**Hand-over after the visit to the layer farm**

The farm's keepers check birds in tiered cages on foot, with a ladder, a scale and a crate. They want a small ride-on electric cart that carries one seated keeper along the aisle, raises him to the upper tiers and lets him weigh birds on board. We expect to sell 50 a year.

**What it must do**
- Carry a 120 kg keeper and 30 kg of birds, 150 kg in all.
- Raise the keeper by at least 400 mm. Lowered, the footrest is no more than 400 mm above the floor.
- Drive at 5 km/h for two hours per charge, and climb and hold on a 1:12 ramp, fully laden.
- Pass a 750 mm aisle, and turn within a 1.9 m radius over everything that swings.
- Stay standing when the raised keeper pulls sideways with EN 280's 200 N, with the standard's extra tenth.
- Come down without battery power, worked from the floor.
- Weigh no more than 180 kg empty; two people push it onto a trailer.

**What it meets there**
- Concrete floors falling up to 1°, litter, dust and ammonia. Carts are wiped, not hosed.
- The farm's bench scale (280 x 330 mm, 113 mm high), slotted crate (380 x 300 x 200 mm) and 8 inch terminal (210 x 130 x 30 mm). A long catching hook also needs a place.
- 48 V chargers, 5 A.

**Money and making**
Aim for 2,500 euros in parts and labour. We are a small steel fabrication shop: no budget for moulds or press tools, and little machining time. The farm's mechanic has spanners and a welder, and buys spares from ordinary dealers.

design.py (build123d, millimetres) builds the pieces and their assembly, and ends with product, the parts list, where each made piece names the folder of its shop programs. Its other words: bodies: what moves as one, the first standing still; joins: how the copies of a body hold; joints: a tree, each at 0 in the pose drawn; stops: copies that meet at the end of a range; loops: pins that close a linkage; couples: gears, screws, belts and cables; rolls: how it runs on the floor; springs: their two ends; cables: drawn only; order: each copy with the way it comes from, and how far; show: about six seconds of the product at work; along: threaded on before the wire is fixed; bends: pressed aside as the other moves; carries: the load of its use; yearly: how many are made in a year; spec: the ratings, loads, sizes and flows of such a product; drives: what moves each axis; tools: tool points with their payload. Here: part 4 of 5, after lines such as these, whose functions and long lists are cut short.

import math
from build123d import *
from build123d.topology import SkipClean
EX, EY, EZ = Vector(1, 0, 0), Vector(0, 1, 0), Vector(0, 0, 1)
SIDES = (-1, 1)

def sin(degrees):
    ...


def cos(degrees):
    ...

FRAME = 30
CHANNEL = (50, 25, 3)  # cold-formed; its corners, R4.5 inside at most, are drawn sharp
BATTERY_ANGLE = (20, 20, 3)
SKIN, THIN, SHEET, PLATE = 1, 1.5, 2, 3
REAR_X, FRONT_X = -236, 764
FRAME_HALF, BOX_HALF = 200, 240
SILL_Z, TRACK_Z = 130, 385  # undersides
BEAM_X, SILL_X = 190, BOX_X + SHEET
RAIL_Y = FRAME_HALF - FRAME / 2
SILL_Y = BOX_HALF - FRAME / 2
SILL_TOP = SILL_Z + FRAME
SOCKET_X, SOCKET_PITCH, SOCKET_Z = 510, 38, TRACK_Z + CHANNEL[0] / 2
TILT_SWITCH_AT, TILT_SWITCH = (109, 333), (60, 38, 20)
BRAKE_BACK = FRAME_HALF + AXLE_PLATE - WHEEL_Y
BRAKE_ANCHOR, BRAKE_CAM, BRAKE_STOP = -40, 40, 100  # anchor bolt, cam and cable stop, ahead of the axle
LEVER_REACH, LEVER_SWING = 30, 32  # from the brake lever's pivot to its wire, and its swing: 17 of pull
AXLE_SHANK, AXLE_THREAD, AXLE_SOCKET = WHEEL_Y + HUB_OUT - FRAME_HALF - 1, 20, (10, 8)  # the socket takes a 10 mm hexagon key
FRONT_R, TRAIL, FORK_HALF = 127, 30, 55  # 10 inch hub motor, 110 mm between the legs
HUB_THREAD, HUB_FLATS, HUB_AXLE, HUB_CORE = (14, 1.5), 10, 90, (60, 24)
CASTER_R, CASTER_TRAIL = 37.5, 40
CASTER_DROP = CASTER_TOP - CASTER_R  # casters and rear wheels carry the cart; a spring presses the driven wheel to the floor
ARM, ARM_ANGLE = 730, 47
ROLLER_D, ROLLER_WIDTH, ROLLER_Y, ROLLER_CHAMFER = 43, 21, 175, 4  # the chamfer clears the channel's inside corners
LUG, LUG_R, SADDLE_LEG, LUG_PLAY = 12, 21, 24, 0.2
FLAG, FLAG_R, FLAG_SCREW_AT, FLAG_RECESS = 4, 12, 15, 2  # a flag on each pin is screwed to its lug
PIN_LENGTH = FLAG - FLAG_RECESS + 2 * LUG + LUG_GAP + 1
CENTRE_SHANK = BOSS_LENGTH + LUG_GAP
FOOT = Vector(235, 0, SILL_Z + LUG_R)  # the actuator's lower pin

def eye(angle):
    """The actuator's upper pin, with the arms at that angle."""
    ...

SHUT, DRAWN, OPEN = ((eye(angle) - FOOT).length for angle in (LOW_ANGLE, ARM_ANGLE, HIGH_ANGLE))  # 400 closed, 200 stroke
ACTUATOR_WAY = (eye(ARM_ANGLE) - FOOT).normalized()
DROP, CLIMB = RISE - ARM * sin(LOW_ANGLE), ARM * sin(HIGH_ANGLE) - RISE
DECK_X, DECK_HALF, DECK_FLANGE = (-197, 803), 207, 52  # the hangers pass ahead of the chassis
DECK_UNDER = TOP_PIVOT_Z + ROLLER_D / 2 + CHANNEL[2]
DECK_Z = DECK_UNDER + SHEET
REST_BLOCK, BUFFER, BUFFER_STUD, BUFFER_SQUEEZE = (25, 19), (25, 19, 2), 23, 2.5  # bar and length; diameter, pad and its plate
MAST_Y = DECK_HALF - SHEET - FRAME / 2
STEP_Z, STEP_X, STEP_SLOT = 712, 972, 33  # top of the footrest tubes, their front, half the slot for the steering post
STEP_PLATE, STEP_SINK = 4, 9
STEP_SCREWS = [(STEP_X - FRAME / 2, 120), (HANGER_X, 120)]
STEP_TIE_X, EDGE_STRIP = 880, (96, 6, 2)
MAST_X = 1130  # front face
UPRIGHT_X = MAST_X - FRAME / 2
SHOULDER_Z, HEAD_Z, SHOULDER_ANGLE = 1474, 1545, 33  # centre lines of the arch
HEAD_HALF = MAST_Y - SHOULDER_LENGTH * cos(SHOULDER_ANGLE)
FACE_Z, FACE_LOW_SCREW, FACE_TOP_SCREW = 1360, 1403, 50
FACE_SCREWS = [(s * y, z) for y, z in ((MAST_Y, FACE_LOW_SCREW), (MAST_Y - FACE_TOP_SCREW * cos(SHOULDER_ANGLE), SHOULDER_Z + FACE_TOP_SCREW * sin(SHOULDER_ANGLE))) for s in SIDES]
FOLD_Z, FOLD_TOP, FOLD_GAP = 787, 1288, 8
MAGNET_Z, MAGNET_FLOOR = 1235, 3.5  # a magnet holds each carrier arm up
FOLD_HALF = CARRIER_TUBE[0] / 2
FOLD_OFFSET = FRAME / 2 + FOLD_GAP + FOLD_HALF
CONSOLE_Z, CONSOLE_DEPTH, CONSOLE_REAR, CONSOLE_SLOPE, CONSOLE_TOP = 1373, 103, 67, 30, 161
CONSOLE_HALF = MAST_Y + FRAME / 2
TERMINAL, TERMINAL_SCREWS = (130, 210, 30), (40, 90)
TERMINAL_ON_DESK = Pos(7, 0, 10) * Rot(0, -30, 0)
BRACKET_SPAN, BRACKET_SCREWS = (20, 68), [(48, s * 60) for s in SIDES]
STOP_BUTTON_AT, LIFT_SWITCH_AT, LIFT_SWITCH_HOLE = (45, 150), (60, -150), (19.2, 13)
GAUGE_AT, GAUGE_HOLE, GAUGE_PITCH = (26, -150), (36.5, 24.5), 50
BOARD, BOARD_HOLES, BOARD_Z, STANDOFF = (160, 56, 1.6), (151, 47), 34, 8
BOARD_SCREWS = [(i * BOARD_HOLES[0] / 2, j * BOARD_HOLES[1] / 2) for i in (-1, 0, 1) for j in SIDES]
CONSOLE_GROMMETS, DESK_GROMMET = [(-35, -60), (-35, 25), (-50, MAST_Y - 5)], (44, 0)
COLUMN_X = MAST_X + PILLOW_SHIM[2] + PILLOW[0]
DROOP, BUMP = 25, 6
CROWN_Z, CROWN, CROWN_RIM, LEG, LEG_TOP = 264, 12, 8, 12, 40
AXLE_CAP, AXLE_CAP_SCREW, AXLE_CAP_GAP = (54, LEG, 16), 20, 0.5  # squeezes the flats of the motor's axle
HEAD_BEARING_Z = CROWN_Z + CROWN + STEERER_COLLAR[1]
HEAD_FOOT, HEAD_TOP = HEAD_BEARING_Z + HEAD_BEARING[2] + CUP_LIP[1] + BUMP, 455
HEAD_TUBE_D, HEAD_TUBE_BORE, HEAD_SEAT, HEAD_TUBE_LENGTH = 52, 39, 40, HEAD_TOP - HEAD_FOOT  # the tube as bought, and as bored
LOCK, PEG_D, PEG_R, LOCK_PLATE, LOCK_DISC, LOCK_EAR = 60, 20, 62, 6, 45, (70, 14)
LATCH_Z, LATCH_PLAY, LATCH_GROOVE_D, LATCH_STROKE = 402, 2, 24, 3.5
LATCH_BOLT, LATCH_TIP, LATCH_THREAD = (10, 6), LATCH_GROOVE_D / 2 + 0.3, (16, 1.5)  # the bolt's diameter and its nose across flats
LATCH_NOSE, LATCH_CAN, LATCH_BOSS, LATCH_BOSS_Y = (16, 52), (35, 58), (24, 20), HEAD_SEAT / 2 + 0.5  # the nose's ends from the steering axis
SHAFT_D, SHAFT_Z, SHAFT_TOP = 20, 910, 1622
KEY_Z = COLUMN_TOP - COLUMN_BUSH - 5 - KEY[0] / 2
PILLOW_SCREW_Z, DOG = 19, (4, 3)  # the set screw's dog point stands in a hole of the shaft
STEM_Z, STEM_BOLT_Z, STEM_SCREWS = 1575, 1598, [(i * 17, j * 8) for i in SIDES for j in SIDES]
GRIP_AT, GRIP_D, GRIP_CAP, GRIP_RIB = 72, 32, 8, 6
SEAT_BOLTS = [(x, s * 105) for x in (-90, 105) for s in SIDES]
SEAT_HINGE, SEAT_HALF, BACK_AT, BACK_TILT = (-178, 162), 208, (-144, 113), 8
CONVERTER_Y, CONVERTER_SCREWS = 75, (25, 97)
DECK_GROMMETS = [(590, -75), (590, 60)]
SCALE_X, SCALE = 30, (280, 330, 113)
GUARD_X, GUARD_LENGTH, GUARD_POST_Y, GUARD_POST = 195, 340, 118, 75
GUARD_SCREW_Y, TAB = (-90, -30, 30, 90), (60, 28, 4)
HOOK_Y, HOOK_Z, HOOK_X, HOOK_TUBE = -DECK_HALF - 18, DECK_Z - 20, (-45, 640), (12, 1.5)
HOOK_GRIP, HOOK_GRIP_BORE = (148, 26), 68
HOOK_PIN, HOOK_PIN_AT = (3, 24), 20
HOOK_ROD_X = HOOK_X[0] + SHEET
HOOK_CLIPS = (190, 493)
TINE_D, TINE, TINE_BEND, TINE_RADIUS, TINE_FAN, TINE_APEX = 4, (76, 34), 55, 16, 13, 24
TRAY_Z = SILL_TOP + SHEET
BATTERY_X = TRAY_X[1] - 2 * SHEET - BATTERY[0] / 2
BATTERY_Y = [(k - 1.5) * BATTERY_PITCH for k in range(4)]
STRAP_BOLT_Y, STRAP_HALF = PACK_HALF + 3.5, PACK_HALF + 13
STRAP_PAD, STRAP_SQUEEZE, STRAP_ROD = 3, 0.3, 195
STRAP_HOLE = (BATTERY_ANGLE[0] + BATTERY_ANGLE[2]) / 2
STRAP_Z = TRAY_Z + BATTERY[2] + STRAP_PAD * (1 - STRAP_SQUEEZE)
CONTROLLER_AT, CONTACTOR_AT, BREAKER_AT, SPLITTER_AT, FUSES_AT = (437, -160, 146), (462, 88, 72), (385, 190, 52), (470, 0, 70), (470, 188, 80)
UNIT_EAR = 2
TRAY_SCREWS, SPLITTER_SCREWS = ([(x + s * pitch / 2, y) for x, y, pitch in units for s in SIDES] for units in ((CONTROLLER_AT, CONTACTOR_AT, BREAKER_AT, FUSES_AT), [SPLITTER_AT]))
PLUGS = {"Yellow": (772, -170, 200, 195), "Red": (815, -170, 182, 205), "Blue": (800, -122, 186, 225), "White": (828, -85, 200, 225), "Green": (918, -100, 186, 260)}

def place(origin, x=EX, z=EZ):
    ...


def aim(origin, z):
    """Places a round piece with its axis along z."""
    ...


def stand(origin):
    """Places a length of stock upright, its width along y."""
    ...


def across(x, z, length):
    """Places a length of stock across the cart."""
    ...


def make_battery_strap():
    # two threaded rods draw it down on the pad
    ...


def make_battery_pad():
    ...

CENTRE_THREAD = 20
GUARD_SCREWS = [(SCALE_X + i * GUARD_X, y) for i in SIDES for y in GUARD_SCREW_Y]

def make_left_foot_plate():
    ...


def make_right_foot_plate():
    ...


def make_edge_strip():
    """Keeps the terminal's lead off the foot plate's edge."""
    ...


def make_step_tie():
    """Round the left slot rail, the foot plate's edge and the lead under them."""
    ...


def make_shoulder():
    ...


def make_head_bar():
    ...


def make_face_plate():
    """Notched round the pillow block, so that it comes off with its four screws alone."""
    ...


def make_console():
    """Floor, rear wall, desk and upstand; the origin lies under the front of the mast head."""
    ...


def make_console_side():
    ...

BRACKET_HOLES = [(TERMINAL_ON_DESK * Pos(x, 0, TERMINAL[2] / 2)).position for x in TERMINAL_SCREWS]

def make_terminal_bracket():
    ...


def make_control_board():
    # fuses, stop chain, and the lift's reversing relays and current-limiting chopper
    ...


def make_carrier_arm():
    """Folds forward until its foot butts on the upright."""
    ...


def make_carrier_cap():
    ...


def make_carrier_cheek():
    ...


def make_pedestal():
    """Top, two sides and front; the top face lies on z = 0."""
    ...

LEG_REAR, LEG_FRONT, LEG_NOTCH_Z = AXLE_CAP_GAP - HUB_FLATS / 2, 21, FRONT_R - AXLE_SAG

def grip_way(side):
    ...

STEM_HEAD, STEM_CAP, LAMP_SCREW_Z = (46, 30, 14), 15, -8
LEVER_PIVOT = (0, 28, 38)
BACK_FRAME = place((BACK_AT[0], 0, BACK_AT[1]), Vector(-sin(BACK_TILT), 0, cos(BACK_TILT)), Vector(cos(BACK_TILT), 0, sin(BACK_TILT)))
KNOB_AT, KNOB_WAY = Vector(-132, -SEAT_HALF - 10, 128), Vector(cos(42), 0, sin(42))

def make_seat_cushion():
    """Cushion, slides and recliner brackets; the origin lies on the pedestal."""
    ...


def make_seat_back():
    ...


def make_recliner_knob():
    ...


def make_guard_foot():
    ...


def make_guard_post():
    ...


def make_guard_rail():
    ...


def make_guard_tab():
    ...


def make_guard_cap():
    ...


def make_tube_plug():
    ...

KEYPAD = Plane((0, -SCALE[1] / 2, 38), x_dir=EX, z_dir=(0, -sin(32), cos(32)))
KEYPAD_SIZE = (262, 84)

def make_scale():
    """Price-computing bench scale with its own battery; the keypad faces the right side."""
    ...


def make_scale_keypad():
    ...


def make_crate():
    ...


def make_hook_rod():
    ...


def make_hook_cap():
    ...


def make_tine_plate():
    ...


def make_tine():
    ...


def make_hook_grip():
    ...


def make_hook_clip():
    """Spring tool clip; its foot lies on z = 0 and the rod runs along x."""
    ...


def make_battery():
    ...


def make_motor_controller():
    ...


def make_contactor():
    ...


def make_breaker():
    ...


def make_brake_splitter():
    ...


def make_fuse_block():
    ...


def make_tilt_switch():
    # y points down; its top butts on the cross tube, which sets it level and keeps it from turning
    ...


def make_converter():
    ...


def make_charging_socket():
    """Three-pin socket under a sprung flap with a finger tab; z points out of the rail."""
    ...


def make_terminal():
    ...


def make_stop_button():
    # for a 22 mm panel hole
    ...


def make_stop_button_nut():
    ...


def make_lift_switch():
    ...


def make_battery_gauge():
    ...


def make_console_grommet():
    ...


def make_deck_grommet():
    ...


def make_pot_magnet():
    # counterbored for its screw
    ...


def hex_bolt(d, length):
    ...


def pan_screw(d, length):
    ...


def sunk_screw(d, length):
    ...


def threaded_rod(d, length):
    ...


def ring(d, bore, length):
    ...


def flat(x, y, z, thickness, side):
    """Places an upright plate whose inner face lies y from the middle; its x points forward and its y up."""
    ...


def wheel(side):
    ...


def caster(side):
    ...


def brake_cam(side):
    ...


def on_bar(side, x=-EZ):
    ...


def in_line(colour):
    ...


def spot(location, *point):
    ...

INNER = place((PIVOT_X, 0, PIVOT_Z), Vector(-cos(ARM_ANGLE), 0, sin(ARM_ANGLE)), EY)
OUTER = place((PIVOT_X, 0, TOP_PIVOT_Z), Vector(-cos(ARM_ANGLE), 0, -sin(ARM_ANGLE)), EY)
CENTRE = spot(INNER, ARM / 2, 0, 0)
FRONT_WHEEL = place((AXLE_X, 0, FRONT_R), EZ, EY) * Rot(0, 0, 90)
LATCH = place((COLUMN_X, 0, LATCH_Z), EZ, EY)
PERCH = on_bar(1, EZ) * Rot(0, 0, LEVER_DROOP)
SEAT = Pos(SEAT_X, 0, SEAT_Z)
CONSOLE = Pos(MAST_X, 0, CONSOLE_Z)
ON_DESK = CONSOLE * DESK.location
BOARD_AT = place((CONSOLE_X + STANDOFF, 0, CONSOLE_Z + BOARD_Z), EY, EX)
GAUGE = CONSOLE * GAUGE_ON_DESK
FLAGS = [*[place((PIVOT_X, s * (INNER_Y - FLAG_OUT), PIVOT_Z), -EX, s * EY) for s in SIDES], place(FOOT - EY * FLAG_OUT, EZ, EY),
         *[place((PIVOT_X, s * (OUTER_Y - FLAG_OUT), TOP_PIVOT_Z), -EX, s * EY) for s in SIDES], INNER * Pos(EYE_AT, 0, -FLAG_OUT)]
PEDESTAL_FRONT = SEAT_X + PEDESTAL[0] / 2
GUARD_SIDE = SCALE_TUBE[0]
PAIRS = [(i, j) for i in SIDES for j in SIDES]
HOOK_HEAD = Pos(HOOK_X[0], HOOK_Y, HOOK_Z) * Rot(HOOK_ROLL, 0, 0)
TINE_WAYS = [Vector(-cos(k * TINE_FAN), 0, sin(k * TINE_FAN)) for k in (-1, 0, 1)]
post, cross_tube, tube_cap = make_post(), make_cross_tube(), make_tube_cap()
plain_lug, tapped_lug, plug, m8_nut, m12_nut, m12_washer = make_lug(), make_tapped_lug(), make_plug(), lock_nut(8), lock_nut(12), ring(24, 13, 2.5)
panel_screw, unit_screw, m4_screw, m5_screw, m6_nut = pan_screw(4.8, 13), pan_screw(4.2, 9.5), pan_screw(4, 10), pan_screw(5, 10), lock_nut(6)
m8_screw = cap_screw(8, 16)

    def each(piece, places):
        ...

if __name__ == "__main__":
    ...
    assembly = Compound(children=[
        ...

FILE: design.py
        *each(make_shoulder(), [place((UPRIGHT_X, s * MAST_Y, SHOULDER_Z), Vector(0, -s * cos(SHOULDER_ANGLE), sin(SHOULDER_ANGLE)), -s * EX) for s in SIDES]),  # Shoulder
        place((UPRIGHT_X, HEAD_HALF, HEAD_Z), -EY, -EX) * make_head_bar(),  # Head bar-1
        CONSOLE * make_console(),  # Console-1
        *each(make_console_side(), [flat(MAST_X, CONSOLE_HALF, CONSOLE_Z, THIN, s) for s in SIDES]),  # Console side
        SEAT * make_pedestal(),  # Pedestal-1
        # screwed to the deck
        Pos(0, 0, STEP_Z + STEP_PLATE) * make_right_foot_plate(),  # Right foot plate-1
        Pos(0, 0, STEP_Z + STEP_PLATE) * make_left_foot_plate(),  # Left foot plate-1
        *each(sunk_screw(4.2, 13), [Pos(x, s * y, STEP_Z + STEP_PLATE) for x, y in STEP_SCREWS for s in SIDES]),  # Step screw
        Pos(STEP_TIE_X - 4 - EDGE_STRIP[0], STEP_SLOT, STEP_Z + STEP_PLATE) * make_edge_strip(),  # Edge strip-1
        Pos(STEP_TIE_X, STEP_SLOT, STEP_Z + STEP_PLATE) * make_step_tie(),  # Step tie-1
        place((MAST_X, 0, FACE_Z), EY, EX) * make_face_plate(),  # Face plate-1
        *each(ring(15, 5.3, 1.2), [aim((MAST_X + THIN, y, z), EX) for y, z in FACE_SCREWS]),  # Face washer
        *each(panel_screw, [aim((MAST_X + THIN + 1.2, y, z), EX) for y, z in FACE_SCREWS]),  # Face screw
        *each(make_pot_magnet(), [aim((MAST_X, s * MAST_Y, MAGNET_Z), EX) for s in SIDES]),  # Pot magnet
        *each(unit_screw, [aim((MAST_X + MAGNET_FLOOR, s * MAST_Y, MAGNET_Z), EX) for s in SIDES]),  # Magnet screw
        # carrier arms
        *each(make_carrier_arm(), [stand((UPRIGHT_X + FOLD_OFFSET, s * MAST_Y, FOLD_Z + FRAME / 2)) for s in SIDES]),  # Carrier arm
        *each(make_carrier_cap(), [Pos(UPRIGHT_X + FOLD_OFFSET, s * MAST_Y, FOLD_TOP) for s in SIDES]),  # Carrier cap
        *each(make_carrier_cheek(), [flat(UPRIGHT_X, y, FOLD_Z, PLATE, s) for s in SIDES for y in (MAST_Y + FOLD_HALF, MAST_Y - FOLD_HALF - PLATE)]),  # Carrier cheek
        *each(ring(20, 8.4, FOLD_HALF - FRAME / 2), [aim((UPRIGHT_X, s * MAST_Y + k * FRAME / 2, FOLD_Z), k * EY) for s, k in PAIRS]),  # Carrier washer
        *each(hex_bolt(8, 50), [aim((UPRIGHT_X, s * MAST_Y - FOLD_HALF - PLATE, FOLD_Z), -EY) for s in SIDES]),  # Carrier bolt
        *each(m8_nut, [aim((UPRIGHT_X, s * MAST_Y + FOLD_HALF + PLATE, FOLD_Z), EY) for s in SIDES]),  # Carrier nut
        # rear ends of the chassis rails and sills
        *each(tube_cap, [aim((x, s * y, z - FRAME / 2), -EX) for x, y, z in ((REAR_X, RAIL_Y, SILL_Z), (REAR_X, RAIL_Y, TRACK_Z), (SILL_X, SILL_Y, SILL_TOP)) for s in SIDES]),  # Tube cap
        # console
        BOARD_AT * make_control_board(),  # Control board-1
        *each(ring(4.2, 3, STANDOFF), [BOARD_AT * Pos(x, y, -STANDOFF) for x, y in BOARD_SCREWS]),  # Standoff
        *each(pan_screw(3, 6), [BOARD_AT * Pos(x, y, BOARD[2]) for x, y in BOARD_SCREWS]),  # Board screw
        ON_DESK * Pos(*STOP_BUTTON_AT) * make_stop_button(),  # Stop button-1
        ON_DESK * Pos(*STOP_BUTTON_AT, -THIN - 6) * make_stop_button_nut(),  # Stop button nut-1
        ON_DESK * Pos(*LIFT_SWITCH_AT) * make_lift_switch(),  # Lift switch-1
        GAUGE * make_battery_gauge(),  # Battery gauge-1
        *each(pan_screw(2.9, 9.5), [GAUGE * Pos(s * GAUGE_PITCH / 2, 0, 2) for s in SIDES]),  # Gauge screw
        *each(make_console_grommet(), [CONSOLE * Pos(x, y) for x, y in CONSOLE_GROMMETS] + [ON_DESK * aim((*DESK_GROMMET, 0), -EZ)]),  # Console grommet
        ON_DESK * make_terminal_bracket(),  # Terminal bracket-1
        *each(unit_screw, [ON_DESK * Pos(x, y, SHEET) for x, y in BRACKET_SCREWS]),  # Bracket screw
        ON_DESK * TERMINAL_ON_DESK * make_terminal(),  # Terminal-1
        *each(m4_screw, [ON_DESK * aim(at + EY * s * (TERMINAL[1] / 2 + SHEET), s * EY) for at in BRACKET_HOLES for s in SIDES]),  # Terminal screw
        # seat, scale, hook
        SEAT * make_seat_cushion(),  # Seat cushion-1
        SEAT * BACK_FRAME * make_seat_back(),  # Seat back-1
        SEAT * aim(KNOB_AT + KNOB_WAY * 16, KNOB_WAY) * make_recliner_knob(),  # Recliner knob-1
        *each(m8_screw, [SEAT * aim((x, y, -SHEET), -EZ) for x, y in SEAT_BOLTS]),  # Seat bolt
        place((PEDESTAL_FRONT - SHEET, CONVERTER_Y, DECK_Z + sum(CONVERTER_SCREWS) / 2), EY, -EX) * make_converter(),  # Converter-1
        *each(m4_screw, [aim((PEDESTAL_FRONT, CONVERTER_Y, DECK_Z + z), EX) for z in CONVERTER_SCREWS]),  # Converter screw
        *each(make_deck_grommet(), [aim((x, y, DECK_Z), -EZ) for x, y in DECK_GROMMETS]),  # Deck grommet
        *each(make_guard_foot(), [place((SCALE_X + i * GUARD_X, -GUARD_LENGTH / 2, DECK_Z + GUARD_SIDE / 2), EY, -EZ) for i in SIDES]),  # Guard foot
        *each(make_guard_post(), [stand((SCALE_X + i * GUARD_X, j * GUARD_POST_Y, DECK_Z + GUARD_SIDE)) for i, j in PAIRS]),  # Guard post
        *each(make_guard_rail(), [across(SCALE_X + i * GUARD_X, DECK_Z + 1.5 * GUARD_SIDE + GUARD_POST, 2 * GUARD_POST_Y + GUARD_SIDE) for i in SIDES]),  # Guard rail
        *each(make_guard_tab(), [place((SCALE_X + i * (GUARD_X - GUARD_SIDE / 2), j * (GUARD_LENGTH - TAB[2]) / 2 - i * TAB[2] / 2, DECK_Z), -i * EX, i * EY) for i, j in PAIRS]),  # Guard tab
        *each(make_guard_cap(), [aim((SCALE_X + i * GUARD_X, j * (GUARD_POST_Y + GUARD_SIDE / 2), DECK_Z + 1.5 * GUARD_SIDE + GUARD_POST), j * EY) for i, j in PAIRS]),  # Guard cap
        *each(make_tube_plug(), [aim((SCALE_X + i * GUARD_X, j * GUARD_LENGTH / 2, DECK_Z + GUARD_SIDE / 2), j * EY) for i, j in PAIRS]),  # Tube plug
        *each(panel_screw, [aim((x, y, DECK_UNDER), -EZ) for x, y in GUARD_SCREWS]),  # Guard screw
        Pos(SCALE_X, 0, DECK_Z) * make_scale(),  # Scale-1
        Pos(SCALE_X, 0, DECK_Z) * KEYPAD.location * Pos(0, KEYPAD_SIZE[1] / 2 + 6) * make_scale_keypad(),  # Scale keypad-1
        Pos(SCALE_X, 0, DECK_Z + SCALE[2]) * make_crate(),  # Crate-1
        *each(make_hook_clip(), [place((x, -DECK_HALF, HOOK_Z), EX, -EY) for x in HOOK_CLIPS]),  # Hook clip
        *each(pan_screw(4.2, 6.5), [aim((x, -DECK_HALF - 0.6, HOOK_Z), -EY) for x in HOOK_CLIPS]),  # Clip screw
        Pos(HOOK_ROD_X, HOOK_Y, HOOK_Z) * make_hook_rod(),  # Hook rod-1
        aim((HOOK_X[0], HOOK_Y, HOOK_Z), EX) * make_hook_cap(),  # Hook cap-1
        aim((HOOK_X[1] - HOOK_GRIP_BORE, HOOK_Y, HOOK_Z), EX) * make_hook_grip(),  # Hook grip-1
        Pos(HOOK_X[1] - HOOK_GRIP_BORE + HOOK_PIN_AT, HOOK_Y, HOOK_Z - HOOK_PIN[1] / 2) * ring(HOOK_PIN[0], HOOK_PIN[0] - 1.2, HOOK_PIN[1]),  # Hook pin-1
        HOOK_HEAD * place((0, 0, 0), -EX, EY) * make_tine_plate(),  # Tine plate-1
        *each(make_tine(), [HOOK_HEAD * place(Vector(TINE_APEX, -TINE_D / 2, 0) + way * (TINE_APEX + 2), way, way.cross(-EY)) for way in TINE_WAYS]),  # Tine
        # batteries and switchgear
        *each(make_battery(), [Pos(BATTERY_X, y, TRAY_Z) for y in BATTERY_Y]),  # Battery
        place((BATTERY_X + STRAP_HOLE, -STRAP_HALF, STRAP_Z), EY) * make_battery_strap(),  # Battery strap-1
        Pos(BATTERY_X + BATTERY_ANGLE[2] / 2, 0, STRAP_Z - STRAP_PAD) * make_battery_pad(),  # Battery pad-1
        *each(threaded_rod(6, STRAP_ROD), [Pos(BATTERY_X, s * STRAP_BOLT_Y, (STRAP_Z + BATTERY_ANGLE[2] + SILL_TOP + STRAP_ROD) / 2) for s in SIDES]),  # Strap rod
        *each(m6_nut, [aim((BATTERY_X, s * STRAP_BOLT_Y, z), way) for z, way in ((STRAP_Z + BATTERY_ANGLE[2], EZ), (SILL_TOP, -EZ)) for s in SIDES]),  # Strap nut
        Pos(*CONTROLLER_AT[:2], TRAY_Z) * make_motor_controller(),  # Motor controller-1
        Pos(*CONTACTOR_AT[:2], TRAY_Z) * make_contactor(),  # Contactor-1
        Pos(*BREAKER_AT[:2], TRAY_Z) * make_breaker(),  # Breaker-1
        Pos(*FUSES_AT[:2], TRAY_Z) * make_fuse_block(),  # Fuse block-1
        *each(unit_screw, [Pos(x, y, TRAY_Z + UNIT_EAR) for x, y in TRAY_SCREWS]),  # Tray screw
        aim((*SPLITTER_AT[:2], SILL_TOP), -EZ) * make_brake_splitter(),  # Brake splitter-1
        *each(unit_screw, [aim((x, y, SILL_TOP - UNIT_EAR), -EZ) for x, y in SPLITTER_SCREWS]),  # Splitter screw
        place((FRONT_X - PLATE, *TILT_SWITCH_AT), EY, -EX) * make_tilt_switch(),  # Tilt switch-1
        aim((FRONT_X, *TILT_SWITCH_AT), EX) * m5_screw,  # Tilt switch screw-1
        place((SOCKET_X, -FRAME_HALF, SOCKET_Z), EX, -EY) * make_charging_socket(),  # Charging socket-1
        *each(m4_screw, [aim((SOCKET_X + s * SOCKET_PITCH / 2, CHANNEL[2] - FRAME_HALF, SOCKET_Z), EY) for s in SIDES]),  # Socket screw
        in_line("Yellow") * plug,  # Yellow plug-1
        in_line("Red") * plug,  # Red plug-1
        in_line("Blue") * plug,  # Blue plug-1
        in_line("White") * plug,  # White plug-1
        in_line("Green") * plug,  # Green plug-1
    ])


# ================================================================ product
TEAL, STEEL, BLACK = "#10bfd2 paint", "mild steel S235", "black plastic"


def made(names, material=STEEL, finish=TEAL, **more):
    return {name: {"folder": name.lower().replace(" ", "_"), "material": material, "finish": finish, **more} for name in names.split(", ")}


def standard(names, size, finish="zinc steel"):
    return {name: {"bought": size, "finish": finish} for name in names.split(", ")}


def unit(name, bought, finish, material, grams, **more):
    return {name: {"bought": bought, "finish": finish, "material": material, "grams": grams, **more}}


def thread(d, start, end, male=False, pitch=None):
    return {"male": male, "d": d, "pitch": pitch or {4: 0.7, 5: 0.8, 6: 1, 8: 1.25, 12: 1.75}[d], "from": list(start), "to": list(end)}


def tip_thread(shank, length):
    return [thread(12, (0, 0, shank + length), (0, 0, shank + 3), male=True)]


def c(name, *numbers):
    """Names of copies."""
    return [f"{name}-{n}" for n in numbers or (1,)]


def ones(names):
    return [f"{name}-1" for name in names.split(", ")]


def all_of(name, count):
    return c(name, *range(1, count + 1))


def both(name):
    return all_of(name, 2)


def pinned(*numbers):
    return [copy for name in ("Pivot pin", "Pin flag", "Flag screw") for copy in c(name, *numbers)]


def joined(how, first, second):
    """Joins copy to copy; a single copy is joined to each of the others."""
    count = max(len(first), len(second))
    return [[a, b, how] for a, b in zip(first * (count // len(first)), second * (count // len(second)))]


def weld(first, second):
    """MIG fillet welds; TIG on the hook."""
    return joined("weld", first, second)


def put(copies, way=EZ, travel=120):
    return {"put": copies, "from": list(way), "travel": travel}


def lead(copies, *moves):
    return {"put": copies, "path": [list(move) for move in moves]}


def sideways(right, left, travel=60, way=1):
    """A step from each side of the cart; with way -1, from the middle outward."""
    return [put(right, -way * EY, travel), put(left, way * EY, travel)]


def pair(name, first=1, travel=60, way=1):
    return sideways(c(name, first), c(name, first + 1), travel, way)


def group(name, *steps):
    return {"group": name, "steps": list(steps)}


def start(name, number=1):
    return {"put": c(name, number)}


def pin_in(number, *moves):
    """The pin is welded to its flag, pushed home and screwed fast."""
    way = FLAGS[number - 1].z_axis.direction
    return [group(f"pin {number}", start("Pivot pin", number), put(c("Pin flag", number), -way, 20)),
            lead([f"@pin {number}"], -way * (PIN_LENGTH + 11), *moves), lead(c("Flag screw", number), -way * 60, *moves)]


def hinge(name, on, moves, at, axis, **more):
    return {"name": name, "type": "hinge", "on": on, "moves": moves, "at": list(at), "axis": list(axis), **more}


def cable(d, *legs, finish="black rubber"):
    """Each leg is a body and the stations that it carries: a point, or a point and the cable's direction there."""
    stations = [(leg[0], Vector(at[0]), Vector(at[1])) if isinstance(at, list) else (leg[0], Vector(at), None) for leg in legs for at in leg[1:]]
    runs = [(b[1] - a[1]).normalized() for a, b in zip(stations, stations[1:])]
    runs = [runs[0], *[a + b for a, b in zip(runs, runs[1:])], runs[-1]]
    return {"d": d, "finish": finish, "through": [[body, list(point), list((run if way is None else way).normalized())] for (body, point, way), run in zip(stations, runs)]}


def on(location, point, way):
    """A station given in a piece's own coordinates."""
    return [spot(location, *point), spot(location, *way) - location.position]


HUB_MOTOR = "geared brushless hub motor 48 V 400 W, planetary 5:1 without freewheel, spring-applied brake 60 Nm with hand release, Hall sensors, solid tyre 10 inch"
LINEAR_ACTUATOR = "linear actuator 48 V 400 W 8 kN, stroke 200, worm gear and self-locking lead screw, safety nut, hand crank stub, limit switches with end signal"
CASTER = "swivel caster 75 mm for 150 kg, height 120, plate 94 x 65"
REAR_WHEEL = "cast wheel 10 inch with drum hub and tyre 60/80-10"
DRUM_BRAKE = "drum brake plate 104 mm with shoes, cam arm and cable adjuster, right or left hand"
HEAD_BEARINGS = "ball bearing 6006-2RS, 30 x 55 x 13"
LOCKING_BOLT = "spring-applied solenoid locking bolt 48 V 10 W, M16 x 1.5, holds 3 kN, sealed, with a contact for the bolt home"
STOP_BUFFER = "polyurethane stop buffer 25 x 21, 90 Shore A, with stud M8 x 23"
FORKLIFT_SEAT = "forklift seat with slides and recliner"
PILLOW_BLOCK = "pillow block bearing UCP204"
LAMP_POD = "scooter head lamp 48 V 5 W with horn and key switch"
THROTTLE = "twist throttle 5 V with reversing switch, for 22.2 bar"
LEVER = "long-pull brake lever with parking latch and cut-out switch, for 22.2 bar"
STEM = "handlebar stem for 20 mm shaft and 22.2 bar"
BENCH_SCALE = "bench scale 30 kg with keypad and its own battery"
STOP_BUTTON = "emergency stop switch 22 mm, latching, 48 V 6 A"

PIECES = {
    **made("Beam cap, Axle rail, Axle plate, Post, Cross tube, Top rail, Right track, Left track, Front sill, Box rail, Front plate, Nose bow, Spine, Steering post, "
           "Post cap, Neck, Neck cap, Lock plate, Hoop bar, Hoop leg, Tray, Battery stop, Lug, Rear angle, Right panel, Left panel, Skirt, Mudguard, "
           "Column tube, Arm boss, Lift tube, Lift lug, Deck, Deck track, Rear rib, Deck rib, Deck spine, Deck beam, Hanger, Step rail, Heel bar, Slot rail, Toe bar, Tube cap, Deck gusset, "
           "Step gusset, Mast gusset, Upright, Shoulder, Head bar, Console, Console side, Pedestal, Face plate, Carrier arm, Carrier cap, Carrier cheek, Caster plate, "
           "Axle bush, Foot lug"),
    **made("Actuator beam, Sill, Box post, Front post, Scissor arm, Roller axle, Fork crown, Lock peg, Column key", "structural steel S355"),
    **made("Steerer", "structural steel S355", "chrome"),
    **made("Head tube", threads=[thread(6, (0, -HEAD_TUBE_D / 2, LATCH_Z - HEAD_FOOT), (0, -HEAD_SEAT / 2, LATCH_Z - HEAD_FOOT))]),
    **made("Latch boss", threads=[thread(LATCH_THREAD[0], (LATCH_BOSS[1], 0, 0), (0, 0, 0), pitch=LATCH_THREAD[1])]),
    **made("Rest block", threads=[thread(8, (REST_BLOCK[1], 0, 0), (0, 0, 0))]),
    **made("Fork leg", "structural steel S355", threads=[thread(6, (LEG_REAR, s * AXLE_CAP_SCREW, LEG / 2), (LEG_FRONT, s * AXLE_CAP_SCREW, LEG / 2)) for s in SIDES]),
    **made("Fork spring", "spring steel", "zinc steel"),
    **made("Tapped lug, Tapped lift lug, Tapped foot lug", threads=[thread(5, (-FLAG_SCREW_AT, 0, 0), (-FLAG_SCREW_AT, 0, LUG))]),
    **made("Pivot pin, Axle cap", "structural steel S355", "zinc steel"),
    **made("Rear axle", "steel C45", "zinc steel", threads=tip_thread(AXLE_SHANK, AXLE_THREAD)),
    **made("Centre pin", "steel C45", threads=tip_thread(CENTRE_SHANK, CENTRE_THREAD)),
    **made("Track stop, Hub spacer, Head washer, Pin flag, Battery strap, Guard foot, Guard post, Guard rail, Guard tab, Guard cap, Pillow shim", finish="zinc steel"),
    **made("Steering shaft", "steel C45", "chrome"),
    **made("Handlebar", finish="chrome"),
    **made("Terminal bracket", finish="black paint"),
    **made("Pivot bush, Fork bush", "phosphor bronze", "bronze"),
    **made("Roller, Column bush, Spring seat, Spring guide", "acetal (POM)", "white plastic"),
    **made("Hook grip", "acetal (POM)", "#f1dedb plastic"),
    **made("Hook rod, Hook cap, Tine plate, Tine", "stainless steel 304", "stainless steel"),
    **made("Right foot plate, Left foot plate", "aluminium 5052-H32", "aluminium"),
    **made("Control board", "FR4", "green plastic"),
    **standard("Column bolt", "ISO4017 M8x45"),
    **standard("Stop bolt", "ISO4762 M8x20"),
    **standard("Carrier bolt", "ISO4017 M8x50", "brass"),
    **standard("Anchor bolt", "ISO4017 M8x16"),
    **standard("Caster bolt", "ISO4017 M8x12"),
    **standard("Long caster bolt", "ISO4017 M8x35"),
    **standard("Axle cap screw", "ISO4762 M6x30"),
    **standard("Pillow bolt", "ISO4762 M10x40"),
    **standard("Stem bolt", "ISO4017 M6x40"),
    **standard("Strap rod", f"ROD M6x{STRAP_ROD}"),
    **standard("Flag screw", "ISO4017 M5x12"),
    **standard("Angle nut, Column nut, Carrier nut", "ISO7040 M8"),
    **standard("Hub nut", "ISO10511 M14x1.5"),
    **standard("Latch nut", "ISO4035 M16x1.5"),
    **standard("Buffer nut", "ISO4035 M8"),
    **standard("Centre nut, Axle nut", "ISO7040 M12"),
    **standard("Pillow nut", "ISO7040 M10"),
    **standard("Stem nut, Strap nut", "ISO7040 M6"),
    **standard("Hub washer", "ISO7089 M14"),
    **standard("Centre washer, Axle washer", "ISO7089 M12"),
    **standard("Pillow washer", "ISO7089 M10"),
    **standard("Panel screw, Skirt screw, Face screw, Guard screw", "TAPPING 4.8x13"),
    **standard("Tray screw, Splitter screw, Bracket screw, Magnet screw", "TAPPING 4.2x9.5"),
    **standard("Clip screw", "TAPPING 4.2x6.5"),
    **standard("Gauge screw", "TAPPING 2.9x9.5"),
    **standard("Terminal screw, Converter screw, Socket screw", "ISO7045 M4x10"),
    **standard("Lamp screw, Tilt switch screw", "ISO7045 M5x10"),
    **standard("Board screw", "ISO7045 M3x6"),
    **standard("Bush screw", "ISO7045 M3x5"),
    **standard("Stem screw", "ISO4762 M5x20"),
    **standard("Seat bolt, Angle bolt", "ISO4762 M8x16"),
    **standard("Standoff", "STANDOFF M3x8"),
    # the bearings are sealed on both sides
    **standard("Wheel bearing inner, Wheel bearing outer", "BEARING 6203", "steel"),
    **unit("Head bearing inner", HEAD_BEARINGS, "steel", "bearing steel 100Cr6", 45),
    **unit("Head bearing outer", HEAD_BEARINGS, "steel", "bearing steel 100Cr6", 75),
    **unit("Fork wiper", "rod wiper 30 x 40 x 7, NBR in a steel case", "black rubber", "rubber NBR", 10),
    **unit("Grease nipple", "grease nipple DIN 71412 A M6", "zinc steel", STEEL, 3, threads=[thread(6, (0, 0, 0), (0, 0, -5), male=True)]),
    **unit("Latch case", LOCKING_BOLT, "zinc steel", STEEL, 330, threads=[thread(LATCH_THREAD[0], (0, 0, LATCH_NOSE[0]), (0, 0, LATCH_NOSE[1]), male=True, pitch=LATCH_THREAD[1])]),
    **unit("Latch bolt", LOCKING_BOLT, "steel", "case-hardening steel 16MnCr5", 75),
    **unit("Buffer stud", STOP_BUFFER, "zinc steel", STEEL, 15, threads=[thread(8, (0, 0, 0), (0, 0, -BUFFER_STUD), male=True)]),
    **unit("Rest buffer", STOP_BUFFER, "black rubber", "TPU", 11),
    **unit("Face washer", "large washer ISO 7093 5.3 x 15 x 1.2", "zinc steel", STEEL, 1),
    **unit("Set screw", "set screw with dog point ISO 4028 M6 x 10", "blackened steel", "alloy steel 42CrMo4", 2, threads=[thread(6, (0, 0, 7), (0, 0, 0), male=True)]),
    **unit("Step screw", "countersunk tapping screw ISO 7050 ST4.2 x 13", "zinc steel", "case-hardening steel 16MnCr5", 1, threads=[thread(4.2, (0, 0, -3), (0, 0, -13), male=True, pitch=-1.4)]),
    **unit("Carrier washer", "nylon thrust washer 8.4 x 20 x 1", "white plastic", "PA6", 1),
    **unit("Hook pin", "slotted spring pin ISO 8752 3 x 24", "stainless steel", "stainless spring steel 301", 1),
    **unit("Rear wheel", REAR_WHEEL, "aluminium", "aluminium A356", 1700, inside="black paint"),
    **unit("Rear tyre", REAR_WHEEL, "black rubber", "rubber", 1100),
    **{name: piece for hand in ("Drum brake", "Left drum brake")
       for name, piece in unit(hand, DRUM_BRAKE, "black paint", "aluminium A380", 350, threads=[thread(8, (BRAKE_ANCHOR, 0, BRAKE_BACK), (BRAKE_ANCHOR, 0, BRAKE_BACK + 12))]).items()},
    **unit("Brake arm", DRUM_BRAKE, "zinc steel", STEEL, 50),
    **unit("Hub motor axle", HUB_MOTOR, "steel", "steel C45", 2500, threads=[thread(HUB_THREAD[0], (0, 0, s * HUB_AXLE), (0, 0, s * FORK_HALF), male=True, pitch=HUB_THREAD[1]) for s in SIDES]),
    **unit("Hub motor shell", HUB_MOTOR, "black paint", "aluminium A380", 1500),
    **unit("Front tyre", HUB_MOTOR, "black rubber", "rubber", 800),
    **unit("Caster base", CASTER, "zinc steel", STEEL, 220),
    **unit("Caster fork", CASTER, "zinc steel", STEEL, 260),
    **unit("Caster wheel", CASTER, "#9c2f3c plastic", "PA6", 130),
    **unit("Actuator case", LINEAR_ACTUATOR, "black paint", "aluminium A380", 5600),
    **unit("Actuator rod", LINEAR_ACTUATOR, "chrome", "steel C45", 1300),
    **unit("Pillow block", PILLOW_BLOCK, "#1d5a3c paint", "cast iron", 540),
    **unit("Pillow ring", PILLOW_BLOCK, "steel", "bearing steel 100Cr6", 100, threads=[thread(6, (15, 0, PILLOW_SCREW_Z), (SHAFT_D / 2, 0, PILLOW_SCREW_Z))]),
    **unit("Stem", STEM, "aluminium", "aluminium 6061-T6", 130, threads=[*[thread(5, (x, y, -0.5), (x, y, -12)) for x, y in STEM_SCREWS],
                                                                        thread(5, (-STEM_HEAD[0] / 2, 0, LAMP_SCREW_Z), (10 - STEM_HEAD[0] / 2, 0, LAMP_SCREW_Z))]),
    **unit("Stem cap", STEM, "black paint", "aluminium 6061-T6", 50),
    **unit("Lamp pod", LAMP_POD, BLACK, "ABS", 260),
    **unit("Lamp lens", LAMP_POD, "#eceff2 plastic", "PC", 30),
    **unit("Ignition key", LAMP_POD, BLACK, "ABS", 25),
    **unit("Throttle housing", THROTTLE, BLACK, "PA6", 70),
    **unit("Twist grip", THROTTLE, "black rubber", "PA6", 80),
    **unit("Switch housing", "lamp and horn switch 48 V 2 A, for 22.2 bar", BLACK, "PA6", 50),
    **unit("Left grip", "handlebar grip for 22.2 bar", "black rubber", "rubber", 60),
    **unit("Grip cap", "end cap for handlebar grip", "aluminium", "aluminium 6061-T6", 7),
    **unit("Lever perch", LEVER, BLACK, "PA6-GF30", 70),
    **unit("Brake lever", LEVER, "aluminium", "aluminium A380", 50),
    **unit("Cable tie", "cable tie 4.8 x 200", "white plastic", "PA6", 2),
    **unit("Post tie", "cable tie 4.8 x 300", "white plastic", "PA6", 2),
    **unit("Upper post tie", "cable tie 4.8 x 300, black", BLACK, "PA6", 2),
    **unit("Step tie", "cable tie 4.8 x 200, black", BLACK, "PA6", 2),
    **unit("Cable clip", "weld-on clip for 5 mm cable, with liner", "black paint", STEEL, 6),
    **unit("Fork clip", "weld-on stand-off clip for 8 mm cable, with liner", "black paint", STEEL, 12),
    **unit("Edge strip", "self-adhesive rubber strip 6 x 2", "black rubber", "rubber", 1),
    **unit("Seat cushion", FORKLIFT_SEAT, "#19191b plastic", STEEL, 5200, threads=[thread(8, (x, y, 0), (x, y, 18)) for x, y in SEAT_BOLTS]),
    **unit("Seat back", FORKLIFT_SEAT, "#19191b plastic", STEEL, 2700),
    **unit("Recliner knob", FORKLIFT_SEAT, "#c9c4c2 plastic", "ABS", 30),
    **unit("Scale", BENCH_SCALE, "#b4bcb6 plastic", "ABS", 2700),
    **unit("Scale keypad", BENCH_SCALE, "#55565a plastic", "PC", 40),
    **unit("Crate", "slotted crate 380 x 300 x 200", "white plastic", "PP", 700),
    **unit("Tube plug", "ribbed end plug for tube 25 x 25", BLACK, "LDPE", 4),
    **unit("Hook clip", "spring tool clip 12 mm", "stainless steel", "stainless spring steel 301", 4, flexible=True),
    **unit("Pot magnet", "pot magnet 20 x 8 with counterbore, 60 N", "nickel", STEEL, 16),

    **unit("Battery pad", "self-adhesive foam strip 20 x 3", "black rubber", "foam", 3),
    **unit("Battery", "sealed lead-acid battery 12 V 20 Ah", "#222224 plastic", "ABS", 6300),
    **unit("Motor controller", "brushless motor controller 48 V 25 A with brake output, creep and inhibit inputs", "aluminium", "aluminium 6063-T6", 450),
    **unit("Contactor", "DC contactor 48 V 50 A, coil 4 W", BLACK, "PA6-GF30 V0", 250),
    **unit("Breaker", "DC circuit breaker 48 V 30 A", BLACK, "PA6-GF30 V0", 90),
    **unit("Fuse block", "covered distribution block 58 V with minus bus, terminals and blade fuses 15, 10, 3, 3 and 3 A", BLACK, "PA6-GF30 V0", 120),
    **unit("Brake splitter", "brake cable splitter, one to two", BLACK, "PA6-GF30", 50),
    **unit("Tilt switch", "two-axis tilt switch, 1.5 degrees across and 3 along, teach-in zero, two contacts 48 V 1 A", BLACK, "ABS", 50, threads=[thread(5, (0, 0, 0), (0, 0, 10))]),
    **unit("Converter", "potted DC converter 48 V to 12 V 3 A", "aluminium", "aluminium A380", 160,
           threads=[thread(4, (0, z - sum(CONVERTER_SCREWS) / 2, 0), (0, z - sum(CONVERTER_SCREWS) / 2, 10)) for z in CONVERTER_SCREWS]),
    **unit("Charging socket", "charging socket 48 V 5 A with flap and interlock contact", BLACK, "PA6", 45,
           threads=[thread(4, (s * SOCKET_PITCH / 2, 0, 0), (s * SOCKET_PITCH / 2, 0, 10)) for s in SIDES]),
    **unit("Terminal", "rugged touch terminal 8 inch, 12 V 10 W", BLACK, "PC-ABS", 750,
           threads=[thread(4, (x, s * TERMINAL[1] / 2, TERMINAL[2] / 2), (x, s * (TERMINAL[1] / 2 - 10), TERMINAL[2] / 2)) for x in TERMINAL_SCREWS for s in SIDES]),
    **unit("Stop button", STOP_BUTTON, "#c0281e plastic", "PA6", 45, threads=[thread(22, (0, 0, 0), (0, 0, -30), male=True, pitch=1)]),
    **unit("Stop button nut", "lock ring M22 x 1", BLACK, "PA6", 3, threads=[thread(22, (0, 0, 0), (0, 0, 6), pitch=1)]),
    **unit("Lift switch", "rocker switch (on)-off-(on) 48 V 2 A", BLACK, "PA6", 8),
    **unit("Battery gauge", "ten-bar battery gauge 48 V", BLACK, "ABS", 25),
    **unit("Console grommet", "grommet 16 x 10 for 1.5 mm sheet", "black rubber", "rubber", 1),
    **unit("Deck grommet", "grommet 16 x 10 for 2 mm sheet", "black rubber", "rubber", 1),
    **{f"{colour} plug": {"bought": f"keyed in-line plug and socket, {colour.lower()}, 48 V 25 A", "finish": f"{colour.lower()} plastic", "material": "PA6", "grams": 8} for colour in PLUGS},
}

CHASSIS_LUGS, DECK_LUGS, FOOT_LUGS = both("Lug") + both("Tapped lug"), c("Lug", 3, 4) + c("Tapped lug", 3, 4), ones("Foot lug, Tapped foot lug")
BOX_POSTS, DRUM_BRAKES = both("Box post") + both("Front post"), ones("Drum brake, Left drum brake")

BODIES = {
    "chassis": ones("Actuator beam"),
    "right wheel": ones("Rear wheel, Rear tyre") + c("Wheel bearing outer", 1, 2),
    "left wheel": c("Rear wheel", 2) + c("Rear tyre", 2) + c("Wheel bearing outer", 3, 4),
    "right caster": c("Caster fork", 1), "left caster": c("Caster fork", 2),
    "right caster wheel": c("Caster wheel", 1), "left caster wheel": c("Caster wheel", 2),
    "right brake arm": c("Brake arm", 1), "left brake arm": c("Brake arm", 2),
    "fork": ones("Fork crown, Fork clip, Steerer, Head bearing inner, Head washer, Lock peg, Hub motor axle, Column tube, Column bolt, Column nut, Column key, Column bush, Bush screw, Cable tie")
    + all_of("Axle cap screw", 4) + [copy for name in ("Fork leg", "Axle cap", "Hub washer", "Hub nut") for copy in both(name)],
    "spring seat": ones("Spring seat, Head bearing outer"), "latch bolt": ones("Latch bolt"),
    "front wheel": ones("Hub motor shell, Front tyre"),
    "handlebar": ones("Steering shaft, Pillow ring, Set screw, Stem, Stem cap, Stem bolt, Stem nut, Handlebar, Lamp pod, Lamp lens, Ignition key, Lamp screw, Throttle housing, "
                      "Switch housing, Left grip, Lever perch") + all_of("Stem screw", 4) + c("Grip cap", 2),
    "twist grip": ones("Twist grip, Grip cap"), "brake lever": ones("Brake lever"),
    "inner arms": both("Scissor arm") + all_of("Arm boss", 4) + all_of("Pivot bush", 4) + ones("Roller axle, Lift tube, Lift lug, Tapped lift lug") + c("Cable clip", 2) + pinned(6)
    + [copy for name in ("Rest block", "Buffer nut", "Buffer stud", "Rest buffer") for copy in both(name)],
    "outer arms": c("Scissor arm", 3, 4) + c("Arm boss", 5, 6, 7, 8) + c("Pivot bush", 5, 6) + c("Roller axle", 2) + both("Centre pin") + both("Centre washer") + both("Centre nut"),
    **{f"roller {n}": c("Roller", n) for n in (1, 2, 3, 4)},
    "actuator case": ones("Actuator case"), "actuator rod": ones("Actuator rod"),
    "deck": ones("Deck, Deck beam, Rear rib, Deck rib, Deck spine, Heel bar, Head bar, Console, Pedestal, Right foot plate, Left foot plate, Face plate, Pillow block, Control board, Stop button, Stop button nut, "
                 "Lift switch, Battery gauge, Terminal bracket, Terminal, Seat cushion, Recliner knob, Converter, Scale, Scale keypad, Crate, Hook rod, Hook cap, Hook grip, Hook pin, Tine plate, "
                 "Pillow shim, Edge strip, Step tie")
    + [copy for name in ("Deck track, Hanger, Step rail, Slot rail, Toe bar, Deck gusset, Step gusset, Mast gusset, Upright, Shoulder, Console side, Pot magnet, Magnet screw, Pillow bolt, "
                         "Pillow washer, Pillow nut, Gauge screw, Bracket screw, Converter screw, Deck grommet, Guard foot, Guard rail, Hook clip, Clip screw").split(", ") for copy in both(name)]
    + [copy for name in "Tube cap, Step screw, Face washer, Face screw, Terminal screw, Seat bolt, Guard post, Guard tab, Guard cap, Tube plug".split(", ") for copy in all_of(name, 4)]
    + all_of("Standoff", len(BOARD_SCREWS)) + all_of("Board screw", len(BOARD_SCREWS)) + all_of("Guard screw", 8) + all_of("Console grommet", 4) + all_of("Tine", 3) + DECK_LUGS + pinned(4, 5),
    "seat back": ones("Seat back"),
    **{f"{hand} carrier": c("Carrier arm", n) + c("Carrier cap", n) + c("Carrier cheek", 2 * n - 1, 2 * n) + c("Carrier washer", 2 * n - 1, 2 * n) + c("Carrier bolt", n) + c("Carrier nut", n)
       for n, hand in ((1, "right"), (2, "left"))},
}
HANDS = ((1, -1, "right"), (2, 1, "left"))
TRACKS, TIES = ones("Right track, Left track"), ones("Cable tie, Post tie, Upper post tie, Step tie")

JOINS = [
    # chassis
    *weld(both("Beam cap") + both("Axle rail") + c("Post", 3, 4) + both("Sill") + FOOT_LUGS, c("Actuator beam")),
    *weld(both("Axle plate") + both("Post"), both("Axle rail")), *weld(c("Cross tube", 1), both("Axle rail")),
    *weld(all_of("Post", 4), both("Top rail")), *weld(c("Cross tube", 2), both("Top rail")), *weld(c("Cross tube", 3), both("Top rail")),
    *weld(TRACKS + both("Box rail"), both("Top rail")), *weld(BOX_POSTS, both("Sill")), *weld(BOX_POSTS, both("Box rail")),
    *weld(c("Front sill"), both("Sill")), *weld(c("Nose bow"), both("Sill")), *weld(c("Tray"), both("Sill")), *weld(ones("Battery stop, Cable clip"), c("Tray")),
    *weld(c("Front plate"), TRACKS + both("Front post") + c("Cross tube", 3)), *weld(CHASSIS_LUGS, c("Cross tube", 3)), *weld(CHASSIS_LUGS, c("Front plate")),
    *weld(c("Spine"), ones("Front sill, Nose bow, Steering post")), *weld(both("Caster plate") + c("Steering post"), c("Nose bow")),
    *weld(ones("Post cap, Neck"), c("Steering post")), *weld(ones("Neck, Lock plate, Latch boss"), c("Head tube")), *weld(ones("Lock plate, Neck cap"), c("Neck")),
    *weld(all_of("Post", 4), all_of("Hoop leg", 4)), *weld(all_of("Hoop leg", 4) + both("Axle bush"), both("Hoop bar")), *weld(both("Mudguard"), both("Skirt")),
    *weld(c("Tube cap", *range(5, 11)), both("Axle rail") + both("Top rail") + both("Sill")), *joined("glue", c("Battery pad"), c("Battery strap")),
    # fork and scissor
    *weld(both("Fork leg") + ones("Steerer, Lock peg"), c("Fork crown")), *joined("press", both("Fork bush") + both("Fork wiper"), c("Head tube")),
    *weld(c("Cable clip", 2), c("Scissor arm")), *weld(c("Fork clip"), c("Fork leg")), *weld(c("Column key"), c("Column tube")), *weld(all_of("Pin flag", 6), all_of("Pivot pin", 6)),
    *weld(all_of("Arm boss", 4) + both("Rest block"), both("Scissor arm")), *weld(c("Arm boss", 5, 6, 7, 8), c("Scissor arm", 3, 4)),
    *weld(c("Roller axle", 1), both("Scissor arm")), *weld(c("Roller axle", 2), c("Scissor arm", 3, 4)),
    *weld(c("Lift tube"), both("Scissor arm") + ones("Lift lug, Tapped lift lug")),
    *joined("press", all_of("Pivot bush", 6), all_of("Arm boss", 6)), *joined("press", both("Centre pin"), c("Arm boss", 7, 8)),
    *joined("press", c("Column bush"), c("Column tube")),
    *joined("press", all_of("Wheel bearing outer", 4), c("Rear wheel", 1, 1, 2, 2)), *joined("press", ones("Head bearing outer, Head bearing inner"), ones("Spring seat, Steerer")),
    # deck
    *weld(both("Deck track") + ones("Rear rib, Deck rib, Deck beam, Deck spine, Pedestal"), c("Deck")),
    *weld(both("Deck track") + c("Deck spine"), c("Deck rib")), *weld(c("Deck spine"), c("Deck beam")),
    *weld(both("Deck track") + both("Hanger") + DECK_LUGS, c("Deck beam")),
    *weld(both("Step rail") + both("Deck gusset") + both("Step gusset"), both("Hanger")), *weld(both("Deck gusset"), both("Deck track")),
    *weld(c("Heel bar"), both("Hanger") + both("Slot rail")), *weld(both("Toe bar") + c("Tube cap", 3, 4), both("Slot rail")),
    *weld(both("Toe bar") + both("Tube cap") + both("Upright") + both("Step gusset") + both("Mast gusset"), both("Step rail")),
    *weld(both("Mast gusset") + both("Shoulder") + both("Console side"), both("Upright")), *weld(c("Head bar"), both("Shoulder")),
    *weld(c("Console"), both("Console side") + both("Shoulder")),
    *weld(all_of("Carrier cheek", 4), c("Carrier arm", 1, 1, 2, 2)), *weld(both("Carrier cap"), both("Carrier arm")),
    *weld(all_of("Guard post", 4), c("Guard foot", 1, 1, 2, 2)), *weld(all_of("Guard post", 4), c("Guard rail", 1, 1, 2, 2)), *weld(all_of("Guard tab", 4), c("Guard foot", 1, 1, 2, 2)),
    *weld(all_of("Guard cap", 4), c("Guard rail", 1, 1, 2, 2)),
    *joined("press", all_of("Tube plug", 4), c("Guard foot", 1, 1, 2, 2)), *joined("press", all_of("Standoff", len(BOARD_SCREWS)), c("Console")),
    *joined("snap", all_of("Console grommet", 4) + c("Lift switch"), c("Console")), *joined("snap", both("Deck grommet"), c("Deck")),
    # scale and crate stand loose between the two frames; the scale's membrane keypad is stuck on
    *joined("glue", c("Scale keypad"), c("Scale")), *joined("rests", c("Scale"), c("Deck")), *joined("rests", c("Crate"), c("Scale")),
    *weld(all_of("Tine", 3) + c("Hook cap"), c("Tine plate")), *weld(c("Hook cap"), c("Hook rod")), *joined("press", c("Hook pin"), ones("Hook rod, Hook grip")), *joined("clamp", both("Hook clip"), c("Hook rod")),
    # handlebar
    # the bought housings and the perch clamp with screws of their own
    *joined("clamp", ones("Stem cap, Throttle housing, Switch housing, Lever perch"), c("Handlebar")), *joined("press", c("Left grip"), c("Handlebar")),
    *joined("press", both("Grip cap"), ones("Twist grip, Left grip")), *joined("glue", c("Edge strip"), c("Left foot plate")),
    *joined("tie", TIES, ones("Column tube, Steering post, Steering post") + c("Slot rail", 2)),
]

ON_THE_FLOOR = {"steering.slide": 0}  # the floor holds the fork at its ride height while the deck moves
JOINTS = [
    {"name": "latch", "type": "slide", "on": "chassis", "moves": "latch bolt", "at": list(spot(LATCH, 0, 0, LATCH_NOSE[1])), "axis": list(EY), "range": [0, LATCH_STROKE]},
    {"name": "steering", "type": "turn-slide", "on": "chassis", "moves": "fork", "at": [COLUMN_X, 0, HEAD_FOOT], "axis": list(EZ),
     "range": {"turn": [-LOCK, LOCK], "slide": [-DROOP, BUMP]}, "after": {"lift": SHUT - DRAWN, "latch": LATCH_STROKE, **ON_THE_FLOOR}, "holds_by": "load"},
    hinge("spring seat", "fork", "spring seat", (COLUMN_X, 0, HEAD_BEARING_Z), EZ),
    hinge("front wheel", "fork", "front wheel", FRONT_WHEEL.position, EY),
    {"name": "lift", "type": "slide", "on": "actuator case", "moves": "actuator rod", "at": list(eye(ARM_ANGLE)), "axis": list(ACTUATOR_WAY), "range": [SHUT - DRAWN, OPEN - DRAWN],
     "after": ON_THE_FLOOR},
    hinge("actuator foot", "chassis", "actuator case", FOOT, EY),
    hinge("scissor foot", "chassis", "inner arms", INNER.position, EY),
    hinge("scissor centre", "inner arms", "outer arms", CENTRE, EY),
    hinge("deck pivot", "outer arms", "deck", OUTER.position, EY),
    {"name": "column slide", "type": "slide", "on": "fork", "moves": "handlebar", "at": [COLUMN_X, 0, KEY_Z], "axis": list(EZ), "range": [-DROP, CLIMB], "after": ON_THE_FLOOR},
    *[hinge(f"roller {n + k}", body, f"roller {n + k}", spot(frame, ARM, 0, s * (ROLLER_Y + ROLLER_WIDTH / 2)), EY)
      for k, body, frame in ((0, "inner arms", INNER), (2, "outer arms", OUTER)) for n, s, _ in HANDS],
    *[hinge(f"{hand} wheel", "chassis", f"{hand} wheel", wheel(s).position, EY) for _, s, hand in HANDS],
    *[hinge(f"{hand} caster", "chassis", f"{hand} caster", caster(s).position, EZ) for _, s, hand in HANDS],
    *[hinge(f"{hand} caster wheel", f"{hand} caster", f"{hand} caster wheel", spot(caster(s), CASTER_TRAIL, 0, -CASTER_DROP), EY) for _, s, hand in HANDS],
    *[hinge(f"{hand} carrier", "deck", f"{hand} carrier", (UPRIGHT_X, s * MAST_Y, FOLD_Z), EY, range=[0, 90], holds_by=c("Pot magnet", n) + c("Carrier arm", n)) for n, s, hand in HANDS],
    hinge("backrest", "deck", "seat back", spot(SEAT, SEAT_HINGE[0], 0, SEAT_HINGE[1]), EY, range=[-10, 45], holds_by=ones("Seat cushion, Seat back")),
    # springs inside the bought units return grip and lever, and the lever's own latch holds it for parking
    hinge("throttle", "handlebar", "twist grip", spot(on_bar(-1), 0, 0, GRIP_AT), grip_way(-1), range=[0, 60], holds_by="hand"),
    hinge("brake lever", "handlebar", "brake lever", spot(PERCH, *LEVER_PIVOT), PERCH.x_axis.direction, range=[0, LEVER_SWING], holds_by="hand"),
    *[hinge(f"{hand} brake arm", "chassis", f"{hand} brake arm", brake_cam(s).position, EY) for _, s, hand in HANDS],
]

# Screws in tapped holes go in with thread locker; pins, tracks, the head tube and the keyway are greased.
# Lugs come drilled 0.3 under size and are welded on an alignment bar. Each set is reamed in line while its axis is still open at both ends:
# as "foot beam", "bulkhead", "lift yoke" and "pivot beam". A bar through the reamed bores then locates the set in the jig.
ORDER = [
    # the chassis, welded in a jig
    group("foot beam", start("Actuator beam"), put(FOOT_LUGS)), {"put": ["@foot beam"]}, *pair("Beam cap"), put(both("Axle rail"), -EX), put(c("Cross tube", 1)), *pair("Axle plate"),
    put(all_of("Post", 4)), put(both("Sill")), put(c("Tube cap", 9, 10), -EX, 20), put(c("Front sill")), put(c("Spine"), EX), put(c("Nose bow"), EX), *pair("Caster plate", travel=140),
    put(c("Tray")), put(ones("Battery stop, Cable clip")), put(BOX_POSTS), put(both("Top rail")), put(c("Cross tube", 2)), put(both("Box rail")), put(TRACKS),
    group("bulkhead", start("Front plate"), put(c("Cross tube", 3), -EX), put(CHASSIS_LUGS)), put(["@bulkhead"], EX), put(c("Tube cap", 5, 6, 7, 8), -EX),
    # the head tube is bored and the latch's boss tapped once the gooseneck is welded
    group("gooseneck", start("Head tube"), put(c("Lock plate"), -EZ), put(c("Latch boss"), EY), put(c("Neck"), -EX), put(c("Neck cap"), -EZ), put(c("Steering post"), -EX), put(c("Post cap"))),
    put(["@gooseneck"]),
    *[step for n, s, hand in HANDS for step in (group(f"{hand} hoop", start("Hoop bar", n), put(c("Axle bush", n) + c("Hoop leg", n, n + 2), -s * EY)), put([f"@{hand} hoop"], s * EY))],
    # running gear
    *[put(c("Caster base", n) + c("Caster fork", n) + c("Caster wheel", n), s * EY) for n, s, _ in HANDS],
    *[lead(c("Caster bolt", *numbers), -EZ * 12.5, EY * s * 40, -EZ * 200) for numbers, s in (((1,), 1), ((2, 3), -1), ((4,), -1), ((5, 6), 1))], put(both("Long caster bolt"), -EZ),
    *[step for n, s, hand in HANDS for step in (
        group(f"{hand} wheel", {"put": c("Rear wheel", n) + c("Rear tyre", n)}, put(c("Wheel bearing inner", 2 * n - 1) + c("Wheel bearing outer", 2 * n - 1), -s * EY, 40),
              put(c("Hub spacer", n), s * EY), put(c("Wheel bearing inner", 2 * n) + c("Wheel bearing outer", 2 * n), s * EY, 30), put([DRUM_BRAKES[n - 1], f"Brake arm-{n}"], -s * EY)),
        put([f"@{hand} wheel"], EZ, 450), put(c("Rear axle", n), s * EY, 150),
        *[lead(c(name, n), -s * EY * 60, EZ * 350) for name in ("Axle washer", "Axle nut", "Anchor bolt")],
        group(f"{hand} mudguard", start("Skirt", n), put(c("Mudguard", n), s * EY)), put([f"@{hand} mudguard"], s * EY), put(c("Skirt screw", n, n + 2), s * EY))],
    *[put(c(name, n), s * EZ, 40) for name in ("Fork bush", "Fork wiper") for n, s, _ in HANDS], put(c("Grease nipple"), -EY, 20), put(c("Spring guide"), -EZ, 80),
    # a spring compressor holds the fork's spring short until the column is bolted on
    group("fork", start("Fork crown"), put(both("Fork leg"), -EZ), put(c("Fork clip"), -EY, 30), put(ones("Steerer, Lock peg")),
          group("spring seat", start("Spring seat"), put(ones("Head bearing inner, Head bearing outer"), -EZ, 30)), put(["@spring seat"], EZ, 240), put(c("Fork spring"), EZ, 240),
          put(ones("Hub motor axle, Hub motor shell, Front tyre"), -EX, 220), put(both("Axle cap"), -EX, 60), put(all_of("Axle cap screw", 4), -EX, 60), *pair("Hub washer"), *pair("Hub nut")),
    put(["@fork"], -EZ, 260), put(c("Head washer"), EZ, 60),
    group("column", start("Column tube"), put(c("Column key"), -EX, 20), put(c("Column bush")), put(c("Bush screw"), -EX, 20)),
    put(["@column"]), put(c("Column bolt"), -EY), put(c("Column nut"), EY),
    group("latch", {"put": ones("Latch case, Latch bolt")}, put(c("Latch nut"), -EY, 45)), put(["@latch"], EY, 60),
    # switchgear
    lead(c("Tilt switch"), -EX * 70, EZ * 200), put(c("Tilt switch screw"), EX, 20),
